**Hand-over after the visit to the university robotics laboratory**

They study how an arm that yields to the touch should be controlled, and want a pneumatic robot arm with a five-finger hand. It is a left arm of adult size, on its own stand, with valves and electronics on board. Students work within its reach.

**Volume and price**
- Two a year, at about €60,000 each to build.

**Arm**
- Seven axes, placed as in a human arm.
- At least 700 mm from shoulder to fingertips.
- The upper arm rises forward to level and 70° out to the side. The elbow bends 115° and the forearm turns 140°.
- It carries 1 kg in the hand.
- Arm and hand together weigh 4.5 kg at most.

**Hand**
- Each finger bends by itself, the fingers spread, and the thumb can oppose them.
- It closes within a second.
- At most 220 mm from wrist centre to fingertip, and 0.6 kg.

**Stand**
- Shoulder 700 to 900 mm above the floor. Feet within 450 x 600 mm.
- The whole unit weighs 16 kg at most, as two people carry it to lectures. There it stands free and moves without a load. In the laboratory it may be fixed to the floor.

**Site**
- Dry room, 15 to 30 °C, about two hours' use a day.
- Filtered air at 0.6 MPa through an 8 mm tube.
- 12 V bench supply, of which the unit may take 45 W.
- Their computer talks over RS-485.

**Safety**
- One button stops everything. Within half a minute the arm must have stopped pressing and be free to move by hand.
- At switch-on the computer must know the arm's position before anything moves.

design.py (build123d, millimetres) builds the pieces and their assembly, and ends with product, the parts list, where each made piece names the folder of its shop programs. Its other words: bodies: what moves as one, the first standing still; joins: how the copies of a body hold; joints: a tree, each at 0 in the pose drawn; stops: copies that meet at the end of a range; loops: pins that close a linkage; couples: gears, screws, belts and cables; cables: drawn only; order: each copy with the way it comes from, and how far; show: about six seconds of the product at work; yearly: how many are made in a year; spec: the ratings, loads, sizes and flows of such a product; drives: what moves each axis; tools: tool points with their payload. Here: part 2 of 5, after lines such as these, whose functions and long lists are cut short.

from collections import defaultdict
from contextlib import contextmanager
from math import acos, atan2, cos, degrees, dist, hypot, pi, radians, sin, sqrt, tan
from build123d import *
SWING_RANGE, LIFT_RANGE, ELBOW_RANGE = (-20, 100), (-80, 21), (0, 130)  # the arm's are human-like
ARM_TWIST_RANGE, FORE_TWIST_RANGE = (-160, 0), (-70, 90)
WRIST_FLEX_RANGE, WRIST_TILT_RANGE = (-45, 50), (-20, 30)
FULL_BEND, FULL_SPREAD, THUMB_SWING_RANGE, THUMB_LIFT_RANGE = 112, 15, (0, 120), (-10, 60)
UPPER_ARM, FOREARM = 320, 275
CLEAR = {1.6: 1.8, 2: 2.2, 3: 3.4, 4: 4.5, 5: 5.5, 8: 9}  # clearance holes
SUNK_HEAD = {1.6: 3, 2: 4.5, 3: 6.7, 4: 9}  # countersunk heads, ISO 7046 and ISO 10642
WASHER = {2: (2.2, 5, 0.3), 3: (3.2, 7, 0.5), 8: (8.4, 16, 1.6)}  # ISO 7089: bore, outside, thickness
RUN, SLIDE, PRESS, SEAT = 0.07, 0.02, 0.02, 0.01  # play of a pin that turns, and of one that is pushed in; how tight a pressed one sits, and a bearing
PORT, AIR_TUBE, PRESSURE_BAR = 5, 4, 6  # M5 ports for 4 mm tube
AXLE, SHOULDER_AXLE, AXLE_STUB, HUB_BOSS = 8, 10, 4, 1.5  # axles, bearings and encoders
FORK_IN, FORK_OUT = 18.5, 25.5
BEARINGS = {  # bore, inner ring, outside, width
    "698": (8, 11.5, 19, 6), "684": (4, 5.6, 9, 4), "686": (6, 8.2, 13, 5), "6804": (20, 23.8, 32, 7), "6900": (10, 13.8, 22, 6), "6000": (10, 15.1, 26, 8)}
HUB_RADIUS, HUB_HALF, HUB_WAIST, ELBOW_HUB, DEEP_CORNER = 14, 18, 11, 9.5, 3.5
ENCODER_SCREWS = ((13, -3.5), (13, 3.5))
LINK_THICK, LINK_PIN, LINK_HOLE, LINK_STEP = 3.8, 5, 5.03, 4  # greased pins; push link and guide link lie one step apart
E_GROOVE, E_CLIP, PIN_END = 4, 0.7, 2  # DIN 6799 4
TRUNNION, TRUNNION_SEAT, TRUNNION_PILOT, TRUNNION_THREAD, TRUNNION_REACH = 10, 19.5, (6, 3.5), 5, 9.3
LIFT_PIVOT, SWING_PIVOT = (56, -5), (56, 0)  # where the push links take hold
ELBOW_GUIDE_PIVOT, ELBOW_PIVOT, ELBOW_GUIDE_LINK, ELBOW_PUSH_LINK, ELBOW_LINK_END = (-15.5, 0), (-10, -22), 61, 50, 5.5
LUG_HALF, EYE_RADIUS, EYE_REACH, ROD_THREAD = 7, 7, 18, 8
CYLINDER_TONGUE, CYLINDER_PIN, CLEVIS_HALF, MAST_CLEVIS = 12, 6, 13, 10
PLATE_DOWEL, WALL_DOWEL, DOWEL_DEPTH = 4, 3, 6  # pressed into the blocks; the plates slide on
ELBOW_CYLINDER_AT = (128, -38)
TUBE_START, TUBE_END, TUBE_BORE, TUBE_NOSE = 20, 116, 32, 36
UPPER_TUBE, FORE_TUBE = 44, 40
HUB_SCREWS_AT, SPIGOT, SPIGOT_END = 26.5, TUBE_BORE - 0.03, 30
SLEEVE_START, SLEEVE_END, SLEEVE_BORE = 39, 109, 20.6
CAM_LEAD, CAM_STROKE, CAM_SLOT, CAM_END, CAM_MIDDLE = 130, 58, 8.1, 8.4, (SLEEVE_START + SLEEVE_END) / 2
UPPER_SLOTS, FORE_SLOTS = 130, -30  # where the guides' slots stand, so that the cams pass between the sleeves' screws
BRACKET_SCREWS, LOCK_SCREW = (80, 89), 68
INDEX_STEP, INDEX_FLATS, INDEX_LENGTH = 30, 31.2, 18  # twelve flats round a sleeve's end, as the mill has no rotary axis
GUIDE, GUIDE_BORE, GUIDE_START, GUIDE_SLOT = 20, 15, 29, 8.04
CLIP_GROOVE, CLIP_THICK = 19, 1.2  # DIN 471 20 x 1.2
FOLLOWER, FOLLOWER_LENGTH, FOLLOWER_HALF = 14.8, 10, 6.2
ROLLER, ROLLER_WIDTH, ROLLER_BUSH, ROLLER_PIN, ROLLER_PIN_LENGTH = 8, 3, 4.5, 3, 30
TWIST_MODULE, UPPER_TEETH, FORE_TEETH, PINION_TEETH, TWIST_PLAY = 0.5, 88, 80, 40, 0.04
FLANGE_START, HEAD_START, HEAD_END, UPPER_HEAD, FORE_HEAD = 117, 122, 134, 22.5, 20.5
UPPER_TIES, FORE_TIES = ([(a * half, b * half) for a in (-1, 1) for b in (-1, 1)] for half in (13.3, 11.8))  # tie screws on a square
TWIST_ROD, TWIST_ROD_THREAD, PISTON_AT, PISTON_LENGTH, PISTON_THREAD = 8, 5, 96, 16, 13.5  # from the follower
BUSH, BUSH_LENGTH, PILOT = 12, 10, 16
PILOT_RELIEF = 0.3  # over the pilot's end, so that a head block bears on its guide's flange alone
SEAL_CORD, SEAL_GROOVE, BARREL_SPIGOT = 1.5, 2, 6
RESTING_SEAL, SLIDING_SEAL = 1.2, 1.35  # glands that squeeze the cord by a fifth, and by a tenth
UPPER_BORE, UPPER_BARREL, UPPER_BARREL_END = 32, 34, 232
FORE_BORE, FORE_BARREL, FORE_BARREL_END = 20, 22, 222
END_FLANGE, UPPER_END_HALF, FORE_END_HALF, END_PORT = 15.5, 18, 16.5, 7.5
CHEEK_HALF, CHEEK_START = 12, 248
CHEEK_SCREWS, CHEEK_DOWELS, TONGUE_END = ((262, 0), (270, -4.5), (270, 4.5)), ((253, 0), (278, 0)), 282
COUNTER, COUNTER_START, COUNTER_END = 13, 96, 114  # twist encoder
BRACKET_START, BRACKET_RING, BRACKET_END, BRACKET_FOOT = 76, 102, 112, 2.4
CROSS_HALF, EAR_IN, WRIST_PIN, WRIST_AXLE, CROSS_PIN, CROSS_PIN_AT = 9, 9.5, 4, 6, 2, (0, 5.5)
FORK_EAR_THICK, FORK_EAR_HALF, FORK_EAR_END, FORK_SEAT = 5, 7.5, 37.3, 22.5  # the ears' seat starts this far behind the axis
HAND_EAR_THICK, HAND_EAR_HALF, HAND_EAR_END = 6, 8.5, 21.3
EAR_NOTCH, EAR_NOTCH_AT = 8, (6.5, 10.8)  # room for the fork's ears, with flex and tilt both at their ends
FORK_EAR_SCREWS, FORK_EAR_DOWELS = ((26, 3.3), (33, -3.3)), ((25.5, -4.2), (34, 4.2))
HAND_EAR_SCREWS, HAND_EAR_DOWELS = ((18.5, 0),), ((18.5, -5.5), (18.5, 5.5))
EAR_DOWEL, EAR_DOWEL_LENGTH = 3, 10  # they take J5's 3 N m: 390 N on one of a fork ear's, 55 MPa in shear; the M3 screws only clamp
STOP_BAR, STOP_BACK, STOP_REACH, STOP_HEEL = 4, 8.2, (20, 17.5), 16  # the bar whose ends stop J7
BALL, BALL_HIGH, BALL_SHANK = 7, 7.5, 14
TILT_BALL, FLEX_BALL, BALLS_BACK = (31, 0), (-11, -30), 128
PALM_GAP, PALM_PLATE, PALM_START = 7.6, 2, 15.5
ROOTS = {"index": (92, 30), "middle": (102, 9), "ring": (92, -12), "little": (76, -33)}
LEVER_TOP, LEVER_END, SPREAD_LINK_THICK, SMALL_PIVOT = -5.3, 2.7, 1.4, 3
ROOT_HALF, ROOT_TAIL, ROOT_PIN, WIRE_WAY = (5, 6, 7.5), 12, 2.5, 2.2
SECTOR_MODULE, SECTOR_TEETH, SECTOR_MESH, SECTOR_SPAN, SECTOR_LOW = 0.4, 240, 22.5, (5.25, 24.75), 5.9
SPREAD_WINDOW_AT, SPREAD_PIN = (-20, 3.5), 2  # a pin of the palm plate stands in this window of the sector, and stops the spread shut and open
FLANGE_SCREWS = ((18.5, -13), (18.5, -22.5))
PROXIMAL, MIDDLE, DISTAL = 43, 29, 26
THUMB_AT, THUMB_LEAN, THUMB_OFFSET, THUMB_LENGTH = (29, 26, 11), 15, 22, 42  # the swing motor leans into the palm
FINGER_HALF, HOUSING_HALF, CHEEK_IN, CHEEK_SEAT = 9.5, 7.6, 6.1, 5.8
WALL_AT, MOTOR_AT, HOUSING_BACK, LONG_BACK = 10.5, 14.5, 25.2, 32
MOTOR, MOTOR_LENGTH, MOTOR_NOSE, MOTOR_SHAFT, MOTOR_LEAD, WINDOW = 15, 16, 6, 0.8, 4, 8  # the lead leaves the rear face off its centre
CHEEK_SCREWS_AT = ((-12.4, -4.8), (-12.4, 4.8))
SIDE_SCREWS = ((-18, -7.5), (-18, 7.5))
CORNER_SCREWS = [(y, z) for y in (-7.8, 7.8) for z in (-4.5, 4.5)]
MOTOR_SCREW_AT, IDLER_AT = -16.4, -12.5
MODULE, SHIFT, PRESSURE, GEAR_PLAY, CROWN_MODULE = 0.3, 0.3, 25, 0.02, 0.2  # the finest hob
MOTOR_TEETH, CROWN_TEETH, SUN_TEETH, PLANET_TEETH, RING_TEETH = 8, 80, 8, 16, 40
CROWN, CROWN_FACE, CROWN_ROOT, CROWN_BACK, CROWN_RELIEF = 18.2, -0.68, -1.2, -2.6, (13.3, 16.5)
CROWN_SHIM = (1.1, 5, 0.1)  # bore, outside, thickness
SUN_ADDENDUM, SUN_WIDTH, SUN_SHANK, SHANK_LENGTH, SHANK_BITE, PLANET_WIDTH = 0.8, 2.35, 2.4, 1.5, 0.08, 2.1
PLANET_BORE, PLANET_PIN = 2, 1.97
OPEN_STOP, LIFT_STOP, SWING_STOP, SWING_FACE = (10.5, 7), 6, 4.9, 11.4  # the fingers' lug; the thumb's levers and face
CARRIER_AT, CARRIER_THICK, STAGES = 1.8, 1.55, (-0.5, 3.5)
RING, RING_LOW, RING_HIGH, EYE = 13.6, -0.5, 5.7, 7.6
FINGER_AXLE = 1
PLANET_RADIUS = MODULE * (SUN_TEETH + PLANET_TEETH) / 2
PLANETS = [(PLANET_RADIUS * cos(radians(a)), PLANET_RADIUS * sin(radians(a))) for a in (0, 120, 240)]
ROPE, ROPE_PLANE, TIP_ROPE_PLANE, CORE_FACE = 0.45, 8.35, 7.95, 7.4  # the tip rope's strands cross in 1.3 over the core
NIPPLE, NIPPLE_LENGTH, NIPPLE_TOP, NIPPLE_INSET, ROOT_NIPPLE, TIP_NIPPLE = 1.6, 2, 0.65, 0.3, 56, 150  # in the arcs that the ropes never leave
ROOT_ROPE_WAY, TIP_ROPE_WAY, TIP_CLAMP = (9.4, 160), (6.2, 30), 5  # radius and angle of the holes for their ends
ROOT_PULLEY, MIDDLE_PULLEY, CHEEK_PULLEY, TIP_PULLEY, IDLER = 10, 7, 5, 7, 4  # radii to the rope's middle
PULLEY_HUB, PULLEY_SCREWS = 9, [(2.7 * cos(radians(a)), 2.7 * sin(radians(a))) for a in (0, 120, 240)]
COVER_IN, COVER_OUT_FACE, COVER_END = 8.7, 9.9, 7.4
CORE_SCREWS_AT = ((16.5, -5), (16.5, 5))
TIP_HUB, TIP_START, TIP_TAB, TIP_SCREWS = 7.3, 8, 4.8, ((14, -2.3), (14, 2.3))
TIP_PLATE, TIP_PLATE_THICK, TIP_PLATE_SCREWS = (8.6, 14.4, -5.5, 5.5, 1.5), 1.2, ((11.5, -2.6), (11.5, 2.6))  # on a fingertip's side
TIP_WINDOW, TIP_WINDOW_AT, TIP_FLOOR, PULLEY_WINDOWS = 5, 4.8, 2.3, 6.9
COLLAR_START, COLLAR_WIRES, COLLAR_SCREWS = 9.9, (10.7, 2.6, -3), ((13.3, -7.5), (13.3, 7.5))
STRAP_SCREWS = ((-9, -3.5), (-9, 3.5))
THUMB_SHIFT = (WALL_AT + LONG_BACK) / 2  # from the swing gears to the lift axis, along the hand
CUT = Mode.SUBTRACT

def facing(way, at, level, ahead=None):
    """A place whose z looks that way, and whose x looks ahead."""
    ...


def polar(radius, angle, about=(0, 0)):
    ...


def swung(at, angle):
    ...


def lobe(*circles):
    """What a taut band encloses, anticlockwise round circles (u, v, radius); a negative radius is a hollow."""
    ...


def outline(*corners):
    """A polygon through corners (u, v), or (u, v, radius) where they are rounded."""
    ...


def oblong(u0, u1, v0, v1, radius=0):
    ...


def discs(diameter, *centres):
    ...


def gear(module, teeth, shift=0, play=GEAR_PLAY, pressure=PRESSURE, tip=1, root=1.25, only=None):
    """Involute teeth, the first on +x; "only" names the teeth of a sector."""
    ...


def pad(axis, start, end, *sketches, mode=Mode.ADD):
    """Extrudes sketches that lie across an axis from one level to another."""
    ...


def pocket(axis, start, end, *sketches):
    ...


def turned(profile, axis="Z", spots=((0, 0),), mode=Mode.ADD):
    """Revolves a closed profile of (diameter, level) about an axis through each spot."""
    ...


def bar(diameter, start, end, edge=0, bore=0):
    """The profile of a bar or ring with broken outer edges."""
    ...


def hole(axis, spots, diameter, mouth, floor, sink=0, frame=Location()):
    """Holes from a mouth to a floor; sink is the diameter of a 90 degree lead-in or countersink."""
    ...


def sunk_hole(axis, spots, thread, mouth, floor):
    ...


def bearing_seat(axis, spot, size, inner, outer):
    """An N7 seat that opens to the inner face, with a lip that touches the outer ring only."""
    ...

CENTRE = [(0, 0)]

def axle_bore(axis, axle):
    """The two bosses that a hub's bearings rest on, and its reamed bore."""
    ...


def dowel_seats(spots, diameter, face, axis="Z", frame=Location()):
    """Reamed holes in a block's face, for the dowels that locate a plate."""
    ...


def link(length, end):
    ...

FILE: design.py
def make_elbow_push_link():
    with BuildPart() as part:
        link(ELBOW_PUSH_LINK, ELBOW_LINK_END)
        pocket("Z", -LINK_THICK, LINK_THICK, lobe((11, 0, 2.7), (ELBOW_PUSH_LINK - 11, 0, 2.7)))
    return part.part


def clip_groove(level, side=1):
    turned(bar(LINK_PIN + 1, *sorted((side * level, side * (level + E_CLIP + 0.05))), bore=E_GROOVE), mode=CUT)


def link_pin(half):
    """Goes through a lug and the links on both sides of it."""
    clip = half + 2 * LINK_STEP
    with BuildPart() as part:
        turned(bar(LINK_PIN, -clip - PIN_END, clip + PIN_END, 0.3))
        for side in (-1, 1):
            clip_groove(clip, side)
    return part.part


def make_link_pin():
    return link_pin(LUG_HALF)


def make_long_link_pin():
    return link_pin(FORK_OUT)


TRUNNION_COLLAR, TRUNNION_RELIEF = FORK_OUT - TRUNNION_SEAT, TRUNNION_PILOT[1] + 1.3


def make_trunnion():
    """Stands on the upper tube, where no pin can go through: its pilot lies in the tube's wall, and its thread in the steel sleeve."""
    with BuildPart() as part:
        turned(bar(TRUNNION, 0, TRUNNION_COLLAR))
        turned(bar(LINK_PIN, 1, TRUNNION_COLLAR + LINK_STEP + PIN_END, 0.3))
        turned(bar(TRUNNION_PILOT[0] - SEAT, -TRUNNION_PILOT[1], 1, 0.2))
        turned(bar(TRUNNION_THREAD, -TRUNNION_REACH, 1, 0.4))
        turned(bar(TRUNNION_THREAD + 1, -TRUNNION_RELIEF, -TRUNNION_PILOT[1], bore=3.9), mode=CUT)  # thread relief
        clip_groove(TRUNNION_COLLAR + LINK_STEP)
        hole("X", [(0, TRUNNION_COLLAR / 2)], 2.5, TRUNNION / 2, -TRUNNION / 2)  # for a tommy bar
    return part.part


def rod_eye(half):
    """Screwed against the rod's shoulder, with threadlocker."""
    pad("Z", -LUG_HALF, LUG_HALF, lobe((-EYE_REACH + 1, 1 - EYE_RADIUS, 1), (0, 0, EYE_RADIUS), (-EYE_REACH + 1, EYE_RADIUS - 1, 1)))
    if half > LUG_HALF:
        pad("Z", -half, half, discs(11))
    hole("Z", CENTRE, LINK_HOLE, half, -half)
    hole("X", CENTRE, ROD_THREAD, -EYE_REACH, -5)


def make_rod_eye():
    with BuildPart() as part:
        rod_eye(LUG_HALF)
    return part.part


def make_cross_head():
    with BuildPart() as part:
        rod_eye(FORK_OUT)
    return part.part


# ================================================================ twist units
def hub_spigot():
    """The collar and spigot that an outer tube is screwed to."""
    turned(bar(TUBE_NOSE, TUBE_START - 4, TUBE_START), "X")
    turned([(0, TUBE_START), (SPIGOT, TUBE_START), (SPIGOT, SPIGOT_END - 0.5), (SPIGOT - 1, SPIGOT_END), (0, SPIGOT_END)], "X")
    hole("X", CENTRE, GUIDE + 1, SPIGOT_END, TUBE_START + 2)
    for axis in "YZ":
        for side in (-1, 1):
            hole(axis, [(HUB_SCREWS_AT, 0)], 3, side * TUBE_BORE / 2, 0)
    hole("X", CENTRE, 4, -HUB_RADIUS - 2, 0)  # set screw on the axle's flat


def make_shoulder_hub():
    with BuildPart() as part:
        pad("Z", -HUB_WAIST, HUB_WAIST, lobe((0, 0, HUB_RADIUS), (TUBE_START - 4, -HUB_RADIUS, 0), (TUBE_START - 4, HUB_RADIUS, 0)))
        axle_bore("Z", SHOULDER_AXLE)
        hub_spigot()
    return part.part


def make_elbow_hub():
    """Hollowed where the guide links' lug lies at full bend."""
    collar, (x, y) = TUBE_START - 4, swung(ELBOW_GUIDE_PIVOT, -ELBOW_RANGE[1])
    corner = y - ELBOW_LINK_END + DEEP_CORNER
    with BuildPart() as part:
        pad("Z", -LUG_HALF, LUG_HALF, lobe((0, 0, ELBOW_HUB), (*ELBOW_PIVOT, 6), (collar, -TUBE_NOSE / 2, 0), (collar, corner, 0), (collar - DEEP_CORNER, corner, -DEEP_CORNER), (x, y, -ELBOW_LINK_END)))
        axle_bore("Z", AXLE)
        hub_spigot()
        hole("Z", [ELBOW_PIVOT], LINK_HOLE, LUG_HALF, -LUG_HALF)
        hole("Z", [(1, -14.5)], 8, LUG_HALF, -LUG_HALF)
    return part.part


HEAD_SINK = 0.3  # countersunk heads lie this far under a tube's crown


def tube_profile(outside):
    return [(TUBE_BORE + 1, TUBE_START), (TUBE_NOSE, TUBE_START), (outside, TUBE_START + 3), (outside, TUBE_END - 0.5), (outside - 1, TUBE_END),
            (TUBE_BORE + 1, TUBE_END), (TUBE_BORE - SEAT, TUBE_END - 0.5), (TUBE_BORE - SEAT, SLEEVE_END), (TUBE_BORE, SLEEVE_END - 1), (TUBE_BORE, TUBE_START + 0.5)]


def outer_tube(outside, bracket_hole):
    crown = outside / 2
    turned(tube_profile(outside), "X")
    pocket("Z", crown - 1, crown, oblong(BRACKET_START - 1, TUBE_END, -crown, crown))  # seat of the encoder bracket
    hole("Z", [(x, 0) for x in BRACKET_SCREWS], bracket_hole, crown - 1, 0)
    for axis, side, x in [(a, s, HUB_SCREWS_AT) for a in "YZ" for s in (-1, 1)] + [("Z", -1, LOCK_SCREW)]:
        hole(axis, [(x, 0)], CLEAR[3], side * crown, 0, SUNK_HEAD[3] + 2 * HEAD_SINK)


def make_upper_tube():
    seat, (x, _) = TRUNNION_SEAT, LIFT_PIVOT
    with BuildPart() as part:
        outer_tube(UPPER_TUBE, 3)
        for side in (-1, 1):
            pocket("Z", side * seat, side * UPPER_TUBE, oblong(x - 7, x + 7, -UPPER_TUBE, UPPER_TUBE))
            hole("Z", [LIFT_PIVOT], TRUNNION_PILOT[0], side * seat, 0, TRUNNION_PILOT[0] + 0.6)
    return part.part


def make_forearm_tube():
    with BuildPart() as part:
        outer_tube(FORE_TUBE, CLEAR[3])
    return part.part


SLEEVE_RELIEF, SLEEVE_OUTSIDE = (28, 0.4), TUBE_BORE - 0.04  # its ends touch the bearings' outer rings only
ROLLER_LEVELS = (FOLLOWER_HALF, FOLLOWER_HALF + ROLLER_WIDTH + WASHER[3][2])  # in the guide's slot, and in the cam
CAM_RADIUS, CAM_TURN = ROLLER_LEVELS[1] + ROLLER_WIDTH / 2, 360 * CAM_STROKE / CAM_LEAD
UPPER_CAM, FORE_CAM = UPPER_SLOTS + sum(ARM_TWIST_RANGE) / 2, FORE_SLOTS + sum(FORE_TWIST_RANGE) / 2  # a cam's angle at its middle


def sleeve_profile():
    half, (relief, deep) = (SLEEVE_END - SLEEVE_START) / 2, SLEEVE_RELIEF
    end = [(SLEEVE_BORE, half - deep), (relief, half - deep), (relief, half), (SLEEVE_OUTSIDE - 0.6, half), (SLEEVE_OUTSIDE, half - 0.3)]
    return [(d, CAM_MIDDLE + z) for d, z in end] + [(d, CAM_MIDDLE - z) for d, z in end[::-1]]


def cam_slots(phase):
    """Two opposed right-hand slots through the wall. Their flanks stand parallel to a roller's axis, so it bears along its whole width.

    At full torque a roller presses the upper guide with 1300 MPa and its cam with 1150; hardened to 56 HRC, they last to 1400 in rolling.
    The forearm's cam takes 450, and is hard anodised. The flanks are polished, and leave a roller 0.1 of play, twice what two set-ups can differ by."""
    with BuildPart() as slot:
        with BuildLine() as path:
            Helix(CAM_LEAD, CAM_STROKE, CAM_RADIUS)
        with BuildSketch(Plane(path.line @ 0, x_dir=(1, 0, 0), z_dir=path.line % 0)):
            add(oblong(-ROLLER_WIDTH, 2 * ROLLER_WIDTH, -CAM_SLOT / 2, CAM_SLOT / 2))
        sweep(path=path.line, is_frenet=True)
    return [facing("+X", (0, 0), CAM_MIDDLE - CAM_STROKE / 2) * Rot(0, 0, phase - CAM_TURN / 2 + a) * slot.part for a in (0, 180)]


def cam_sleeve(phase):
    """Its index flats are milled in one set-up. The jaws take a pair of them for each stretch of the cam, which sets the angle to 0.1 degree, or 0.02 on a flank."""
    flats = outline(*[polar(INDEX_FLATS / 2 / cos(radians(INDEX_STEP / 2)), a + INDEX_STEP / 2) for a in range(0, 360, INDEX_STEP)])
    turned(sleeve_profile(), "X")
    pocket("X", SLEEVE_END - INDEX_LENGTH, SLEEVE_END, discs(TUBE_NOSE) - flats)
    for end in (-1, 1):
        for a in (0, 180):
            hole("Y", [(CAM_MIDDLE + end * CAM_STROKE / 2, 0)], CAM_END, TUBE_BORE / 2, 0, frame=Rot(phase + end * CAM_TURN / 2 + a, 0, 0))
    hole("Z", [(LOCK_SCREW, 0)], 3, -TUBE_BORE / 2, 0)


def upper_sleeve_blank():
    with BuildPart() as part:
        cam_sleeve(UPPER_CAM)
        for side in (-1, 1):
            hole("Z", [LIFT_PIVOT], TRUNNION_THREAD, side * TUBE_BORE / 2, 0)
    return part.part


def forearm_sleeve_blank():
    with BuildPart() as part:
        cam_sleeve(FORE_CAM)
        hole("Z", [(x, 0) for x in BRACKET_SCREWS], 3, TUBE_BORE / 2, 0)
    return part.part


def slotted_sleeve(blank, phase):
    slots = cam_slots(phase)
    with BuildPart() as part:
        add(blank)
        add(slots, mode=CUT)
    return part.part


def make_upper_sleeve():
    return slotted_sleeve(upper_sleeve_blank(), UPPER_CAM)


def make_forearm_sleeve():
    return slotted_sleeve(forearm_sleeve_blank(), FORE_CAM)


TWIST_BEARINGS = (SLEEVE_START - BEARINGS["6804"][3], SLEEVE_END)
PILOT_END = HEAD_START + 2


def guide_profile(teeth):
    clip, shoulder, outside = TWIST_BEARINGS[0], SLEEVE_END + BEARINGS["6804"][3], TWIST_MODULE * (teeth + 2)
    return [(GUIDE_BORE, GUIDE_START), (GUIDE - 1, GUIDE_START), (GUIDE, GUIDE_START + 0.5), (GUIDE, clip - 1.3), (CLIP_GROOVE, clip - 1.3), (CLIP_GROOVE, clip), (GUIDE, clip),
            (GUIDE, shoulder), (GUIDE + 3.5, shoulder), (GUIDE + 3.5, FLANGE_START), (outside, FLANGE_START), (outside, HEAD_START), (PILOT - 0.03, HEAD_START),
            (PILOT - 0.03, PILOT_END - 0.3), (PILOT - 0.63, PILOT_END), (BUSH + 0.6, PILOT_END), (BUSH, PILOT_END - 0.3), (BUSH, PILOT_END - BUSH_LENGTH - 1), (GUIDE_BORE, PILOT_END - BUSH_LENGTH - 1)]


def guide_blank(teeth, ties, slots, stock=0):
    """The slots are hardened, and their flanks keep stock for the wheel. Their ends stop the twist."""
    ends = [CAM_MIDDLE + s * CAM_STROKE / 2 for s in (-1, 1)]
    with BuildPart() as part:
        turned(guide_profile(teeth), "X")
        pocket("Z", -GUIDE, GUIDE, oblong(*ends, stock - GUIDE_SLOT / 2, GUIDE_SLOT / 2 - stock) + discs(GUIDE_SLOT, *[(x, 0) for x in ends]))
        hole("X", [swung(tie, 90 - slots) for tie in ties], 3, HEAD_START, FLANGE_START)
    return part.part


def slotted_guide(teeth, ties, slots):
    with BuildPart() as gaps:
        pad("X", FLANGE_START, HEAD_START, discs(TWIST_MODULE * (teeth + 6)))
        pocket("X", FLANGE_START, HEAD_START, gear(TWIST_MODULE, teeth, play=TWIST_PLAY, pressure=20))
    with BuildPart() as part:
        add(guide_blank(teeth, ties, slots))
        add(gaps.part, mode=CUT)
    return part.part


def make_upper_guide():
    return slotted_guide(UPPER_TEETH, UPPER_TIES, UPPER_SLOTS)


def make_forearm_guide():
    return slotted_guide(FORE_TEETH, FORE_TIES, FORE_SLOTS)


def make_follower():
    """Rides on the rod's end in the guide's bore, and holds the rollers' pin."""
    with BuildPart() as part:
        turned(bar(FOLLOWER, -FOLLOWER_LENGTH / 2, FOLLOWER_LENGTH / 2, 0.3), "X")
        hole("X", CENTRE, TWIST_ROD + SLIDE, FOLLOWER_LENGTH / 2, -FOLLOWER_LENGTH / 2, TWIST_ROD + 0.6)
        for side in (-1, 1):
            pocket("Z", side * FOLLOWER_HALF, side * FOLLOWER, oblong(-FOLLOWER, FOLLOWER, -FOLLOWER, FOLLOWER))
        hole("Z", CENTRE, ROLLER_PIN - PRESS, FOLLOWER_HALF, -FOLLOWER_HALF, ROLLER_PIN + 0.6)
    return part.part


def make_roller():
    with BuildPart() as part:
        turned(bar(ROLLER, 0, ROLLER_WIDTH, 0.1))
        hole("Z", CENTRE, ROLLER_BUSH, ROLLER_WIDTH, 0, ROLLER_BUSH + 0.4)
    return part.part


ROD_RELIEF, ROD_END = PISTON_AT + 1.5, PISTON_AT + PISTON_THREAD - 2


def make_twist_rod():
    """Its piston is set with threadlocker."""
    with BuildPart() as part:
        turned(bar(TWIST_ROD, -FOLLOWER_LENGTH / 2, PISTON_AT, 0.5), "X")
        turned(bar(TWIST_ROD_THREAD, 0, ROD_END, 0.5), "X")
        turned(bar(TWIST_ROD_THREAD + 1, PISTON_AT, ROD_RELIEF, bore=3.9), "X", mode=CUT)  # thread relief
        hole("Z", CENTRE, ROLLER_PIN + SLIDE, TWIST_ROD / 2, -TWIST_ROD / 2)
    return part.part


def seal_groove(bore, level, gland):
    """An O-ring's groove in what fits a barrel."""
    turned(bar(bore + 1, level - SEAL_GROOVE / 2, level + SEAL_GROOVE / 2, bore=bore - 2 * gland), "X", mode=CUT)


def piston(bore):
    turned(bar(bore - 0.1, 0, PISTON_LENGTH, 0.5), "X")
    seal_groove(bore, PISTON_LENGTH / 2, SLIDING_SEAL)
    hole("X", CENTRE, TWIST_ROD_THREAD, 0, PISTON_THREAD)


def make_upper_piston():
    with BuildPart() as part:
        piston(UPPER_BORE)
    return part.part


def make_forearm_piston():
    with BuildPart() as part:
        piston(FORE_BORE)
    return part.part


def barrel(bore, outside, end):
    turned([(bore + 0.8, HEAD_END), (outside, HEAD_END), (outside, end), (bore + 0.8, end), (bore, end - 1), (bore, HEAD_END + 1)], "X")


def make_upper_barrel():
    with BuildPart() as part:
        barrel(UPPER_BORE, UPPER_BARREL, UPPER_BARREL_END)
    return part.part


def make_forearm_barrel():
    with BuildPart() as part:
        barrel(FORE_BORE, FORE_BARREL, FORE_BARREL_END)
    return part.part


def barrel_spigot(bore, face, way):
    pad("X", face, face + way * BARREL_SPIGOT, discs(bore - 0.1))
    seal_groove(bore, face + way * BARREL_SPIGOT / 2, RESTING_SEAL)


HEAD_PORT, UPPER_PORT, FORE_PORT = 129, UPPER_HEAD - 1, 1 - FORE_HEAD  # the port's place, and its flat
ROD_SEAL_END = PILOT_END + SEAL_GROOVE


def head_block(bore, ties, flat):
    """The rod end of a structural cylinder: pilot, rod seal, spigot, and the port on one side."""
    barrel_spigot(bore, HEAD_END, 1)
    hole("X", CENTRE, PILOT, HEAD_START, PILOT_END + PILOT_RELIEF)
    hole("X", CENTRE, TWIST_ROD + 2 * SLIDING_SEAL, PILOT_END, ROD_SEAL_END)
    hole("X", CENTRE, TWIST_ROD + 0.3, ROD_SEAL_END, ROD_SEAL_END + 1)
    hole("X", CENTRE, TWIST_ROD + 4, HEAD_END + BARREL_SPIGOT, ROD_SEAL_END + 1)
    hole("X", ties, CLEAR[3], HEAD_END, HEAD_START)
    hole("Y", [(HEAD_PORT, 0)], PORT, flat, flat - (6 if flat > 0 else -6))
    hole("Y", [(HEAD_PORT, 0)], 2.5, flat, 0)


def make_upper_head_block():
    x, y = ELBOW_CYLINDER_AT
    with BuildPart() as part:
        pad("X", HEAD_START, HEAD_END, lobe((0, 0, UPPER_HEAD), (y - 6, CLEVIS_HALF - 4, 4), (y - 6, 4 - CLEVIS_HALF, 4)))
        pocket("X", HEAD_START, HEAD_END, oblong(UPPER_PORT, UPPER_HEAD + 1, -UPPER_HEAD, UPPER_HEAD), oblong(y - 20, y + 10, -CYLINDER_TONGUE / 2 - 0.1, CYLINDER_TONGUE / 2 + 0.1, 3))
        head_block(UPPER_BORE, UPPER_TIES, UPPER_PORT)
        hole("Z", [(x, y)], CYLINDER_PIN - PRESS, -UPPER_HEAD, UPPER_HEAD)
        hole("Z", [(x, -19), (x, -24.5)], 3.4, -UPPER_HEAD, UPPER_HEAD)
    return part.part


TILT_SEAT, FLEX_SEAT = TILT_BALL[0] - BALL_HIGH, FLEX_BALL[0] + BALL_HIGH


def make_forearm_head_block():
    with BuildPart() as part:
        pad("X", HEAD_START, HEAD_END, discs(2 * FORE_HEAD), oblong(0, TILT_SEAT, -5, 5, 1), oblong(FLEX_SEAT, FLEX_SEAT + 8, FLEX_BALL[1] - 5, 0, 1))
        pocket("X", HEAD_START, HEAD_END, oblong(-FORE_HEAD - 1, FORE_PORT, -FORE_HEAD, FORE_HEAD))
        head_block(FORE_BORE, FORE_TIES, FORE_PORT)
        hole("Y", [(BALLS_BACK, TILT_BALL[1])], 3, TILT_SEAT, TILT_SEAT - 7)
        hole("Y", [(BALLS_BACK, FLEX_BALL[1])], 3, FLEX_SEAT, FLEX_SEAT + 8)
    return part.part


def end_block(bore, ties, face, axis, half):
    """The blind end of a structural cylinder: spigot, tie screws and port."""
    barrel_spigot(bore, face, -1)
    hole("X", ties, CLEAR[3], face, face + END_FLANGE)
    hole("X", CENTRE, 10, face - BARREL_SPIGOT, face + END_PORT + 3)
    hole(axis, [(face + END_PORT, 0)], PORT, -half, 6 - half)
    hole(axis, [(face + END_PORT, 0)], 2.5, -half, 0)


ELBOW_GUIDE = (UPPER_ARM + ELBOW_GUIDE_PIVOT[0], ELBOW_GUIDE_PIVOT[1])


def make_upper_end_block():
    """Its lug is hollowed where the forearm lies at full bend."""
    face, root, half = UPPER_BARREL_END, UPPER_BARREL_END + END_FLANGE, 8.5
    x, y = ELBOW_GUIDE
    with BuildPart() as part:
        pad("X", face, face + END_FLANGE, oblong(-UPPER_END_HALF, UPPER_END_HALF, -FORK_IN, FORK_IN, 4))
        pad("Z", -FORK_IN, FORK_IN, outline((root, -half), (TONGUE_END, -half, 4), (TONGUE_END, half, 4), (root, half)))
        pad("Z", -LUG_HALF, LUG_HALF, lobe((TONGUE_END - 4, half, 0), (root + DEEP_CORNER, half + DEEP_CORNER, -DEEP_CORNER), (root, half + DEEP_CORNER, 0),
                                           (root, -UPPER_END_HALF, 0), (x - 7, y - 5, 5), (x, y, 5), (x - 8.7, y + 2.3, -3)))
        end_block(UPPER_BORE, UPPER_TIES, face, "Z", FORK_IN)
        hole("Z", [ELBOW_GUIDE], LINK_HOLE, LUG_HALF, -LUG_HALF)
        hole("Z", [(TONGUE_END + 4.5, -4)], 6, LUG_HALF, -LUG_HALF)
        for side in (-1, 1):
            hole("Z", CHEEK_SCREWS, 3, side * FORK_IN, side * (FORK_IN - 9))
            dowel_seats(CHEEK_DOWELS, PLATE_DOWEL, side * FORK_IN)
    return part.part


def make_forearm_end_block():
    face = FORE_BARREL_END
    with BuildPart() as part:
        pad("X", face, face + END_FLANGE, oblong(-FORE_END_HALF, FORE_END_HALF, -FORE_END_HALF, FORE_END_HALF, 4))
        pad("X", face + END_FLANGE, FOREARM - FORK_SEAT, oblong(-EAR_IN, EAR_IN, -FORK_EAR_HALF, FORK_EAR_HALF))
        end_block(FORE_BORE, FORE_TIES, face, "Y", FORE_END_HALF)
        for side in (-1, 1):
            hole("Y", [(FOREARM - u, side * v) for u, v in FORK_EAR_SCREWS], 3, side * EAR_IN, 0)
            dowel_seats([(FOREARM - u, side * v) for u, v in FORK_EAR_DOWELS], EAR_DOWEL, side * EAR_IN, "Y")
    return part.part


def make_elbow_cheek():
    """Origin on the elbow, in the cheek's inner face."""
    start, thick = CHEEK_START - UPPER_ARM, FORK_OUT - FORK_IN
    with BuildPart() as part:
        pad("Z", 0, thick, lobe((start + 4, 4 - CHEEK_HALF + 2, 4), (0, 0, CHEEK_HALF), (start + 4, CHEEK_HALF - 6, 4)))
        bearing_seat("Z", (0, 0), "698", 0, thick)
        pocket("Z", 0, thick - 2, lobe((TONGUE_END - UPPER_ARM + 7, 0, 7), (-24, 0, 7)))  # lightening
        hole("Z", [(x - UPPER_ARM, y) for x, y in CHEEK_DOWELS], PLATE_DOWEL + SLIDE, 0, thick, PLATE_DOWEL + 0.6)
        sunk_hole("Z", [(x - UPPER_ARM, y) for x, y in CHEEK_SCREWS], 3, thick, 0)
        hole("Z", [swung(p, 180) for p in ENCODER_SCREWS], 2, thick, 0)
    return part.part


def pinion_at(teeth):
    return TWIST_MODULE * (teeth + PINION_TEETH) / 2


def counter_bracket(seat, high):
    with BuildPart() as part:
        pad("X", BRACKET_START, BRACKET_END, oblong(-6, 6, seat, seat + BRACKET_FOOT))
        pad("X", BRACKET_RING, BRACKET_END, lobe((-6, seat, 0), (6, seat, 0), (0, high, COUNTER / 2 + 3)))
        hole("X", [(0, high)], COUNTER, BRACKET_END, BRACKET_RING, COUNTER + 0.6)
        hole("Z", [(x, 0) for x in BRACKET_SCREWS], CLEAR[3], seat + BRACKET_FOOT, seat)
        hole("Z", [((BRACKET_RING + BRACKET_END) / 2, 0)], 3, high + COUNTER / 2 + 3, high)
    return part.part


def make_upper_bracket():
    return counter_bracket(UPPER_TUBE / 2 - 1, pinion_at(UPPER_TEETH))


def make_forearm_bracket():
    return counter_bracket(FORE_TUBE / 2 - 1, pinion_at(FORE_TEETH))


PINION_WIDTH, PINION_HUB, PINION_HUB_LENGTH, COUNTER_SHAFT = 4, 9, 3.2, 3


def make_encoder_pinion():
    with BuildPart() as part:
        pad("Z", 0, PINION_WIDTH, gear(TWIST_MODULE, PINION_TEETH, play=TWIST_PLAY, pressure=20))
        turned(bar(PINION_HUB, -PINION_HUB_LENGTH, 0))
        hole("Z", CENTRE, COUNTER_SHAFT + 0.02, -PINION_HUB_LENGTH, PINION_WIDTH, COUNTER_SHAFT + 0.6)
        hole("Y", [(0, -PINION_HUB_LENGTH / 2)], 2, PINION_HUB / 2, 0)
    return part.part


# ================================================================ wrist
FORK_EAR_OUT, HAND_EAR_OUT = EAR_IN + FORK_EAR_THICK, EAR_IN + HAND_EAR_THICK


def wrist_ear(size, thick, half, end, dowels):
    pad("Z", 0, thick, lobe((0, 0, half), (end - 2, 2 - half, 2), (end - 2, half - 2, 2)))
    bearing_seat("Z", (0, 0), size, 0, thick)
    hole("Z", dowels, EAR_DOWEL + SLIDE, 0, thick, EAR_DOWEL + 0.6)
    hole("Z", ENCODER_SCREWS, 2, thick, 0)


def make_fork_ear():
    with BuildPart() as part:
        wrist_ear("684", FORK_EAR_THICK, FORK_EAR_HALF, FORK_EAR_END, FORK_EAR_DOWELS)
        sunk_hole("Z", FORK_EAR_SCREWS, 3, FORK_EAR_THICK, 0)
    return part.part


def make_hand_ear():
    with BuildPart() as part:
        wrist_ear("686", HAND_EAR_THICK, HAND_EAR_HALF, HAND_EAR_END, HAND_EAR_DOWELS)
        pocket("Z", 0, HAND_EAR_THICK, discs(EAR_NOTCH, *[(EAR_NOTCH_AT[0], s * EAR_NOTCH_AT[1]) for s in (-1, 1)]))
        hole("Z", HAND_EAR_SCREWS, CLEAR[3], HAND_EAR_THICK, 0)
    return part.part


def make_wrist_cross():
    """The ends of its bar meet the palm base at the ends of J7's range."""
    def corner(reach, end):
        return polar(reach, WRIST_TILT_RANGE[end] + (2 * end - 1) * degrees(acos(PALM_START / reach)))

    low, high = (corner(reach, end) for end, reach in enumerate(STOP_REACH))
    with BuildPart() as part:
        pad("Z", -CROSS_HALF, CROSS_HALF, oblong(-6, 6, -CROSS_HALF, CROSS_HALF, 2))
        pad("Z", -STOP_BAR, STOP_BAR, outline((0, -CROSS_HALF), (STOP_BACK, -CROSS_HALF, 1.6), (STOP_BACK, low[1]), low, corner(STOP_HEEL, 0),
                                              corner(STOP_HEEL, 1), high, (STOP_BACK, high[1]), (STOP_BACK, CROSS_HALF, 1.6), (0, CROSS_HALF)))
        for axis, size in (("Y", "684"), ("Z", "686")):
            pad(axis, -EAR_IN, EAR_IN, discs(BEARINGS[size][1]))
        hole("Y", CENTRE, WRIST_PIN - PRESS, -EAR_IN, EAR_IN, WRIST_PIN + 0.6)
        hole("Z", CENTRE, WRIST_AXLE + SLIDE, -EAR_IN, EAR_IN, WRIST_AXLE + 0.6)
        hole("X", [CROSS_PIN_AT], CROSS_PIN - PRESS, -6, 6, CROSS_PIN + 0.6)
    return part.part


LEVER, LEVER_GRIP, LEVER_FACE, LEVER_HOLE = 11, 8, 1 - HAND_EAR_OUT, WRIST_AXLE - 0.03  # pressed onto the h6 axle


def make_wrist_axle():
    """The flex cylinder's full 121 N bend it with 105 MPa at the lever's bearing. The cross hole lies toward the far bearing, and has 100 MPa, 210 at its edge."""
    with BuildPart() as part:
        turned(bar(WRIST_AXLE, LEVER_FACE - LEVER_GRIP, HAND_EAR_OUT - 0.5, 0.3))
        turned(bar(AXLE_STUB, 0, HAND_EAR_OUT + 5, 0.3))  # for the encoder
        hole("X", [CROSS_PIN_AT], CROSS_PIN, -WRIST_AXLE / 2, WRIST_AXLE / 2)  # an m6 pin through the cross takes the lever's torque
    return part.part


def make_wrist_lever():
    """Sits on the end of J7's axle, and is the lever of J6."""
    end, ring = FLEX_BALL[1] - 4.5, BEARINGS["686"][1]
    with BuildPart() as part:
        turned([(0, end), (LEVER - 1, end), (LEVER, end + 0.5), (LEVER, LEVER_FACE - 2), (ring, LEVER_FACE - 2), (ring, LEVER_FACE), (0, LEVER_FACE)])
        hole("Z", CENTRE, LEVER_HOLE, LEVER_FACE, LEVER_FACE - LEVER_GRIP - 1)
        pocket("Y", FLEX_SEAT, -LEVER, oblong(-LEVER, LEVER, FLEX_BALL[1] - 6, FLEX_BALL[1] + 4.5))
        hole("Y", [(0, FLEX_BALL[1])], 3, FLEX_SEAT, LEVER / 2)
    return part.part


# ================================================================ finger drive
MOTOR_BORE = MOTOR + 0.03


def stop_corners(face, lever, low, high):
    """The corners of a cheek that meet a face of the next link at both ends of its range."""
    return (*swung((face - 1, -lever), low), 1), (0, 0, FINGER_HALF), (*swung((face - 1, lever), high), 1)

def drive_housing(back, stops, windows=(-1, 1), lead_in=MOTOR_BORE + 0.6):
    """Motor bore, front wall and crown-side cheek of a finger drive, with the joint's stops; the planet cheek closes it."""
    pad("Z", -HOUSING_HALF, HOUSING_HALF, oblong(-back, -WALL_AT, -FINGER_HALF, FINGER_HALF))
    pad("Z", -HOUSING_HALF, -CHEEK_IN, lobe((-WALL_AT, -FINGER_HALF, 0), (0, 0, FINGER_HALF), *stops, (-WALL_AT, FINGER_HALF, 0)))
    pocket("Z", CHEEK_SEAT, HOUSING_HALF, oblong(-MOTOR_AT, 0, -FINGER_HALF, FINGER_HALF))
    for side in windows:
        pocket("Z", side * CHEEK_SEAT, side * HOUSING_HALF, oblong(-back, -MOTOR_AT, -WINDOW / 2, WINDOW / 2))
    hole("X", CENTRE, MOTOR_BORE, -back, -MOTOR_AT, lead_in)
    hole("X", CENTRE, MOTOR_NOSE + 0.1, -MOTOR_AT, -WALL_AT)
    hole("Z", CENTRE, FINGER_AXLE + 0.05, -HOUSING_HALF, -CHEEK_IN, FINGER_AXLE + 0.5)
    hole("Z", CHEEK_SCREWS_AT, 1.6, CHEEK_SEAT, CHEEK_SEAT - 3.2)
    hole("Y", [(MOTOR_SCREW_AT, 0)], 2, FINGER_HALF, 0)


def make_gear_housing():
    """The lug on its cheek lies on the middle core's back when the finger is straight."""
    x, y = OPEN_STOP
    with BuildPart() as part:
        drive_housing(HOUSING_BACK, ((x - 2.2, y - 0.8, -0.8), (x, y, 0), (x - 2, FINGER_HALF - 2, 2)))
        hole("X", CORNER_SCREWS, 1.6, -HOUSING_BACK, 4.4 - HOUSING_BACK)
        for side in (-1, 1):
            hole("Z", SIDE_SCREWS, 1.6, side * HOUSING_HALF, side * (HOUSING_HALF - 3.9))
        hole("Z", [(IDLER_AT, 0)], 2, -HOUSING_HALF, 3.2 - HOUSING_HALF)
        hole("Y", [(-21.2, 0)], 5.5, FINGER_HALF, -FINGER_HALF)
    return part.part


def nipple_at(pulley, angle):
    return polar(pulley - NIPPLE_INSET, angle)


def planet_pins(start, end):
    turned(bar(PLANET_PIN, start, end, 0.2), spots=PLANETS)


def make_planet_cheek():
    """Carries the pins of the star stage inside, and the tip rope's pulley outside."""
    with BuildPart() as part:
        pad("Z", CHEEK_SEAT, HOUSING_HALF, lobe((0.1 - MOTOR_AT, -FINGER_HALF, 0), (0, 0, FINGER_HALF), (0.1 - MOTOR_AT, FINGER_HALF, 0)))
        pad("Z", HOUSING_HALF, COVER_IN - 0.1, discs(2 * CHEEK_PULLEY - ROPE))
        planet_pins(STAGES[1] + 0.1, CHEEK_SEAT + 0.5)
        hole("Z", CENTRE, FINGER_AXLE + 0.05, CHEEK_SEAT, COVER_IN - 0.1, FINGER_AXLE + 0.5)
        hole("Z", [nipple_at(CHEEK_PULLEY, TIP_NIPPLE)], NIPPLE + 0.1, COVER_IN - 0.1, TIP_ROPE_PLANE + NIPPLE_TOP - NIPPLE_LENGTH)
        sunk_hole("Z", CHEEK_SCREWS_AT, 1.6, HOUSING_HALF, CHEEK_SEAT)
    return part.part


CROWN_HUB, GEAR_BORE = CROWN_SHIM[2] - CHEEK_IN, FINGER_AXLE + 0.05  # the tooth force seats the hub on its shim


def crown_profile():
    return [(GEAR_BORE, CROWN_HUB), (5, CROWN_HUB), (5, CROWN_BACK), (CROWN, CROWN_BACK), (CROWN, CROWN_FACE), (SUN_SHANK, CROWN_FACE),
            (SUN_SHANK, CROWN_FACE - SHANK_LENGTH - 0.7), (GEAR_BORE, CROWN_FACE - SHANK_LENGTH - 0.7)]


def crown_blank():
    with BuildPart() as part:
        turned(crown_profile())
        turned(bar(CROWN_RELIEF[1], CROWN_ROOT - 0.2, CROWN_FACE, bore=CROWN_RELIEF[0]), mode=CUT)  # the cutter runs out here
    return part.part


def make_crown_gear():
    """Seated, it meshes with the motor's pinion at a contact ratio of 1.14, with 0.06 of backlash. A shim 0.01 thinner adds 0.012.

    Straight flanks at a pressure angle of 30 degrees, cut with a pointed cutter"""
    half = (0 - CROWN_ROOT - 0.5) * tan(radians(30))
    with BuildPart() as gap:
        pad("X", sum(CROWN_RELIEF) / 4, CROWN / 2 + 0.5, outline((0, CROWN_ROOT), (half, -0.5), (-half, -0.5)))
    with BuildPart() as part:
        add(crown_blank())
        with PolarLocations(0, CROWN_TEETH):
            add(gap.part, mode=CUT)
    return part.part


def sun_profile(module, width):
    shank, bore, tip = SUN_SHANK + SHANK_BITE, GEAR_BORE, module * (SUN_TEETH + 2 * (SUN_ADDENDUM + SHIFT))
    return [(bore, -SHANK_LENGTH), (shank - 0.2, -SHANK_LENGTH), (shank, 0.1 - SHANK_LENGTH), (shank, 0), (tip, 0), (tip, width), (bore, width)]


def sun(module, width):
    """Fine teeth run on over the shank as shallow flutes, which bite like a knurl."""
    with BuildPart() as part:
        turned(sun_profile(module, width))
        pad("Z", -SHANK_LENGTH, width, gear(module, SUN_TEETH, SHIFT, tip=SUN_ADDENDUM + 0.05), mode=Mode.INTERSECT)
    return part.part


SPREAD_PINION_WIDTH = PALM_GAP - 0.1 - CROWN_FACE


def make_sun_gear():
    return sun(MODULE, SUN_WIDTH)


def make_spread_pinion():
    return sun(SECTOR_MODULE, SPREAD_PINION_WIDTH)


def make_planet_gear():
    with BuildPart() as part:
        pad("Z", 0, PLANET_WIDTH, gear(MODULE, PLANET_TEETH, -SHIFT))
        hole("Z", CENTRE, PLANET_BORE, PLANET_WIDTH, 0, PLANET_BORE + 0.4)
    return part.part


def make_carrier():
    with BuildPart() as part:
        pad("Z", CARRIER_AT, CARRIER_AT + CARRIER_THICK, discs(2 * PLANET_RADIUS + 2.8))
        planet_pins(STAGES[0] + 0.1, CARRIER_AT + 0.5)
        hole("Z", CENTRE, SUN_SHANK, CARRIER_AT, CARRIER_AT + CARRIER_THICK)
    return part.part


def ring_gaps():
    """The ring's teeth are broached, as the shop has no wire erosion"""
    return Rot(0, 0, 180 / RING_TEETH) * gear(MODULE, RING_TEETH, -SHIFT, -GEAR_PLAY, tip=1.2, root=0.75)


def make_ring_gear():
    with BuildPart() as part:
        turned(bar(RING + 2 * PRESS, RING_LOW, RING_HIGH, 0.2))
        pocket("Z", RING_LOW, RING_HIGH, ring_gaps())
    return part.part


def ring_eye(neck):
    """The eye that a ring gear is pressed into, and its neck."""
    pad("Z", RING_LOW, RING_HIGH, discs(2 * EYE), neck)
    hole("Z", CENTRE, RING, RING_HIGH, RING_LOW, RING + 0.4)


# ================================================================ fingers
def motor_collar(start, end):
    """Takes the rear of the motor that stands out of a gear housing."""
    floor = end + HOUSING_BACK - MOTOR_AT - MOTOR_LENGTH - 0.1
    pad("Z", -HOUSING_HALF, HOUSING_HALF, oblong(start, end, -FINGER_HALF, FINGER_HALF))
    for side in (-1, 1):
        pocket("Z", side * CHEEK_SEAT, side * HOUSING_HALF, oblong(floor, end, -WINDOW / 2, WINDOW / 2))
    hole("X", CENTRE, MOTOR_BORE, end, floor, MOTOR_BORE + 0.6)


FORK_FLOOR = PROXIMAL - LONG_BACK


def make_root_fork():
    with BuildPart() as part:
        for side in (-1, 1):
            pad("Z", side * CHEEK_IN, side * HOUSING_HALF, lobe((0, 0, FINGER_HALF), (FORK_FLOOR, -FINGER_HALF, 0), (FORK_FLOOR, FINGER_HALF, 0)))
        motor_collar(FORK_FLOOR, PROXIMAL - HOUSING_BACK)
        hole("X", [(MOTOR_LEAD, 0)], 6, FORK_FLOOR + 2, FORK_FLOOR)  # for the motor's wires
        hole("X", CORNER_SCREWS, CLEAR[1.6], FORK_FLOOR - 1, PROXIMAL - HOUSING_BACK, SUNK_HEAD[1.6] + 2)  # the countersink nicks the arms
        hole("Z", CENTRE, PULLEY_HUB + 0.03, -HOUSING_HALF, -CHEEK_IN)
        hole("Z", CENTRE, ROOT_PIN + RUN, CHEEK_IN, HOUSING_HALF)
    return part.part


def grooved(radius, bore, outer):
    """A pulley's rim round its rope."""
    rim, low, high = 2 * radius + 0.8, -ROPE_PLANE - 0.3, -ROPE_PLANE + 0.3
    return [(bore, outer), (rim, outer), (rim, low), (2 * radius - ROPE, low), (2 * radius - ROPE, high), (rim, high), (rim, -HOUSING_HALF - 0.05)]


def root_pulley_profile():
    return grooved(ROOT_PULLEY, 0, -COVER_OUT_FACE) + [(PULLEY_HUB - 0.02, -HOUSING_HALF - 0.05), (PULLEY_HUB - 0.02, -ROOT_HALF[1]), (0, -ROOT_HALF[1])]


ROOT_CLAMP = polar(PULLEY_WINDOWS, 120)


def make_root_pulley():
    """The rope's ends come out through its flange, are drawn tight, and are clamped under a screw."""
    with BuildPart() as part:
        turned(root_pulley_profile())
        sunk_hole("Z", PULLEY_SCREWS, 1.6, -COVER_OUT_FACE, -ROOT_HALF[1])
        hole("Z", [polar(PULLEY_WINDOWS, a) for a in (60, 180, 300)], 4, -COVER_OUT_FACE, -HOUSING_HALF)
        hole("Z", [polar(PULLEY_WINDOWS, a) for a in (0, 240)], 1.6, -COVER_OUT_FACE, -HOUSING_HALF)
        hole("Z", [polar(*ROOT_ROPE_WAY)], 1.2, -COVER_OUT_FACE, -HOUSING_HALF)
        hole("Z", [ROOT_CLAMP], 2, -COVER_OUT_FACE, -HOUSING_HALF)
    return part.part


def make_idler():
    with BuildPart() as part:
        turned(grooved(IDLER, SMALL_PIVOT + 0.03, -HOUSING_HALF - 1.45) + [(SMALL_PIVOT + 0.03, -HOUSING_HALF - 0.05)])
    return part.part


def make_middle_core():
    """Its palm side is cut back for 112 and 80 degrees of bend; the step in its back meets the housing's lug."""
    x, y = OPEN_STOP
    with BuildPart() as part:
        pad("Z", -COVER_IN, CORE_FACE, outline((13.9, -8), (22.6, -8), (21.2, 0), (21.3, 2), (24.5, 8, 0.5), (x + 3, 8), (x + 1, y), (7.6, y, 0.5), (9.9, 3), (10, 1.5)))
        pad("Z", CORE_FACE, COVER_IN, discs(4, *CORE_SCREWS_AT))  # the tip rope crosses between these
        ring_eye(oblong(0, 12, -1.5, EYE))
        for side in (-1, 1):
            hole("Z", CORE_SCREWS_AT, 1.6, side * COVER_IN, side * (COVER_IN - 4.4))
        hole("Y", [(CORE_SCREWS_AT[0][0] + 0.8, -0.5)], 5.5, 8, -8)
    return part.part


def side_cover(side):
    pad("Z", side * COVER_IN, side * COVER_OUT_FACE, lobe((0, 0, COVER_END), (MIDDLE, 0, COVER_END)))
    if side < 0:
        pad("Z", -COVER_IN, -HOUSING_HALF - 0.1, discs(2 * MIDDLE_PULLEY - ROPE))
        hole("Z", [nipple_at(MIDDLE_PULLEY, ROOT_NIPPLE)], NIPPLE + 0.1, -HOUSING_HALF, -COVER_OUT_FACE)
        pocket("Z", -COVER_IN, -COVER_OUT_FACE, discs(2 * IDLER + 1.6, polar(-IDLER_AT, FULL_BEND - 180)))  # clears the idler at full bend
    hole("Z", CENTRE, FINGER_AXLE + 0.1, side * COVER_OUT_FACE, side * HOUSING_HALF)
    hole("Z", [(MIDDLE, 0)], ROOT_PIN + RUN, side * COVER_OUT_FACE, side * COVER_IN)
    hole("Z", [(10.5, 0), (22.3, 0)], 6, side * COVER_OUT_FACE, side * COVER_IN)
    hole("Z", [(CORE_SCREWS_AT[0][0], 0)], 1.5, side * COVER_OUT_FACE, side * COVER_IN)
    sunk_hole("Z", CORE_SCREWS_AT, 1.6, side * COVER_OUT_FACE, side * COVER_IN)


def make_pulley_cover():
    with BuildPart() as part:
        side_cover(-1)
    return part.part


def make_plain_cover():
    with BuildPart() as part:
        side_cover(1)
    return part.part


TAB_END, TAB_HALF = 17.5, 4.5


def make_tip_hub():
    """The rope's ends go down to the window in its back, are drawn tight there, and are clamped by a set screw."""
    way = polar(*TIP_ROPE_WAY)
    with BuildPart() as part:
        pad("Z", 0.1 - COVER_IN, HOUSING_HALF, lobe((0, 0, TIP_HUB), (TIP_START, -TIP_HUB, 0), (TIP_START, TIP_HUB, 0)))
        pad("Z", HOUSING_HALF, COVER_IN - 0.1, discs(2 * TIP_PULLEY - ROPE) - lobe((*way, 0.8), (*polar(TIP_HUB, TIP_ROPE_WAY[1]), 0.8)))
        pad("Z", -TAB_HALF, TAB_HALF, oblong(TIP_START, TAB_END, TIP_TAB, TIP_HUB))
        hole("Z", CENTRE, ROOT_PIN - PRESS, COVER_IN - 0.1, 0.1 - COVER_IN)
        hole("Y", [(TIP_WINDOW_AT, 0)], TIP_WINDOW, TIP_HUB, TIP_FLOOR)
        hole("Z", [way], 1.1, HOUSING_HALF, 0)
        hole("Y", [(way[0], TIP_CLAMP)], 2, TIP_HUB, TIP_FLOOR)
        sunk_hole("Y", TIP_SCREWS, 1.6, TIP_HUB, TIP_TAB)
    return part.part


def make_fingertip():
    half = COVER_IN - 0.1
    with BuildPart() as part:
        pad("Z", -half, half, outline((TIP_START, -TIP_HUB), (DISTAL, -TIP_HUB, 11), (DISTAL, TIP_HUB, 3), (TIP_START, TIP_HUB)))
        fillet([e for e in part.edges() if abs(e.center().Z) > half - 0.01 and e.center().X > TIP_START + 0.01], 2.8)
        pocket("Z", -TAB_HALF - 0.3, TAB_HALF + 0.3, outline((TIP_START, TIP_TAB - 1), (TIP_START + 1, TIP_TAB), (TAB_END + 0.3, TIP_TAB), (TAB_END + 0.3, TIP_HUB), (TIP_START, TIP_HUB)))
        hole("Y", TIP_SCREWS, 1.25, TIP_TAB, TIP_TAB - 5)  # for thread-forming screws
        hole("Z", TIP_PLATE_SCREWS, 1.25, -half, 5.4 - half)
    return part.part


TIP_PLATE_FACE = 0.1 - COVER_IN - TIP_PLATE_THICK


def make_tip_plate():
    with BuildPart() as part:
        pad("Z", TIP_PLATE_FACE, TIP_PLATE_FACE + TIP_PLATE_THICK, oblong(*TIP_PLATE))
        sunk_hole("Z", TIP_PLATE_SCREWS, 1.6, TIP_PLATE_FACE, TIP_PLATE_FACE + TIP_PLATE_THICK)
    return part.part


# ================================================================ thumb
def make_thumb_base():
    """The lift drive's housing, with the eye of the swing drive on its side."""
    with BuildPart() as part:
        drive_housing(LONG_BACK, stop_corners(COLLAR_START, LIFT_STOP, *THUMB_LIFT_RANGE))
        pad("X", -LONG_BACK, -WALL_AT, oblong(SWING_FACE - THUMB_OFFSET, -FINGER_HALF, -5, 5))
        eye = (RING_LOW - THUMB_SHIFT, RING_HIGH - THUMB_SHIFT)
        pad("X", *eye, discs(2 * EYE, (-THUMB_OFFSET, 0)), oblong(5 - THUMB_OFFSET, -FINGER_HALF, -4.5, 4.5))
        hole("X", [(-THUMB_OFFSET, 0)], RING, *eye, RING + 0.4)
        hole("X", STRAP_SCREWS, 1.6, -LONG_BACK, 4.4 - LONG_BACK)
        hole("X", STRAP_SCREWS, 1.6, -WALL_AT, -WALL_AT - 3.8)
    return part.part


STRAP_IN, STRAP_OUT = (LONG_BACK - WALL_AT) / 2, (LONG_BACK - WALL_AT) / 2 + 1.5
STRAP_HOLES = [(THUMB_OFFSET + y, z) for y, z in STRAP_SCREWS]


def make_thumb_strap():
    with BuildPart() as part:
        pad("Z", STRAP_IN, STRAP_OUT, lobe((0, 0, 4), (*STRAP_HOLES[0], 2.1), (*STRAP_HOLES[1], 2.1)))
        pad("Z", COVER_IN, STRAP_IN, discs(5))
        hole("Z", CENTRE, FINGER_AXLE + 0.1, STRAP_OUT, COVER_IN)
        sunk_hole("Z", STRAP_HOLES, 1.6, STRAP_OUT, STRAP_IN)
    return part.part


def make_thumb_collar():
    """The motor's lead is bonded in a groove across its floor"""
    x, y, z = COLLAR_WIRES
    with BuildPart() as part:
        motor_collar(COLLAR_START, THUMB_LENGTH - HOUSING_BACK)
        ring_eye(oblong(5, COLLAR_START, -4.5, 4.5))
        pocket("Y", y - 1, FINGER_HALF, lobe((x - 2, z, WIRE_WAY / 2), (x - 0.1, z, WIRE_WAY / 2)))
        for side in (-1, 1):
            hole("Z", COLLAR_SCREWS, 1.6, side * HOUSING_HALF, side * (HOUSING_HALF - 3.9))
    return part.part


THUMB_COVER_SCREWS = [*COLLAR_SCREWS, *[(THUMB_LENGTH + x, y) for x, y in SIDE_SCREWS]]


def make_thumb_cover():
    end, edge = THUMB_COVER_SCREWS[2][0] + 0.5, FINGER_HALF - 2
    with BuildPart() as part:
        pad("Z", COVER_IN, COVER_OUT_FACE, lobe((0, 0, COVER_END), (COLLAR_START + 2, -edge, 2), (end, -edge, 2), (end, edge, 2), (COLLAR_START + 2, edge, 2)))
        pad("Z", HOUSING_HALF, COVER_IN, oblong(COLLAR_START, end + 2, -FINGER_HALF, FINGER_HALF, 2))
        hole("Z", CENTRE, FINGER_AXLE + 0.1, COVER_OUT_FACE, COVER_IN)
        hole("Z", [(18.5, 0)], 8, COVER_OUT_FACE, HOUSING_HALF)
        sunk_hole("Z", THUMB_COVER_SCREWS, 1.6, COVER_OUT_FACE, HOUSING_HALF)
    return part.part


# ================================================================ palm
THUMB_ON_HAND = facing("+X", THUMB_AT[1:], THUMB_AT[0]) * Rot(0, 0, THUMB_LEAN)


def make_palm_base():
    """The housing of the thumb's swing drive, with the wrist block and J7's horn on its back."""
    hand, front = THUMB_ON_HAND.inverse(), THUMB_AT[0] - HOUSING_HALF
    half = [(-26, PALM_GAP), (-HAND_EAR_HALF, PALM_GAP), (-HAND_EAR_HALF, EAR_IN), (14, EAR_IN), (14, 4, 3), (TILT_SEAT, 4)]
    with BuildPart() as block:
        pad("X", PALM_START, front, outline(*half, *[(y, -z, *r) for y, z, *r in half[::-1]]))
        pad("X", -4, PALM_START, oblong(TILT_SEAT - 4, TILT_SEAT, -4, 4))
    with BuildPart() as part:
        drive_housing(LONG_BACK, stop_corners(SWING_FACE, SWING_STOP, *(end - THUMB_LEAN for end in THUMB_SWING_RANGE)), windows=(1,), lead_in=0)
        add(hand * block.part)
        hole("Y", CENTRE, 3, TILT_SEAT, TILT_SEAT - 4, frame=hand)
        for side in (-1, 1):
            hole("Z", HAND_EAR_SCREWS, 3, side * EAR_IN, side * (EAR_IN - 8), frame=hand)
            dowel_seats(HAND_EAR_DOWELS, EAR_DOWEL, side * EAR_IN, frame=hand)
            hole("Z", FLANGE_SCREWS, 2, side * PALM_GAP, side * (PALM_GAP - 5.5), frame=hand)
    return part.part


SPREAD_AT = polar(SECTOR_MODULE * (SECTOR_TEETH + SUN_TEETH) / 2, 180 - SECTOR_MESH, ROOTS["ring"])
SPREAD_SCREWS = [(SPREAD_AT[0] - y, SPREAD_AT[1] + x) for x, y in SIDE_SCREWS]
SPREAD_PIN_AT = swung(SPREAD_WINDOW_AT, -FULL_SPREAD / 2)  # from the ring finger's root
SPREAD_WINDOW = round(2 * dist(SPREAD_WINDOW_AT, SPREAD_PIN_AT) + SPREAD_PIN, 1)
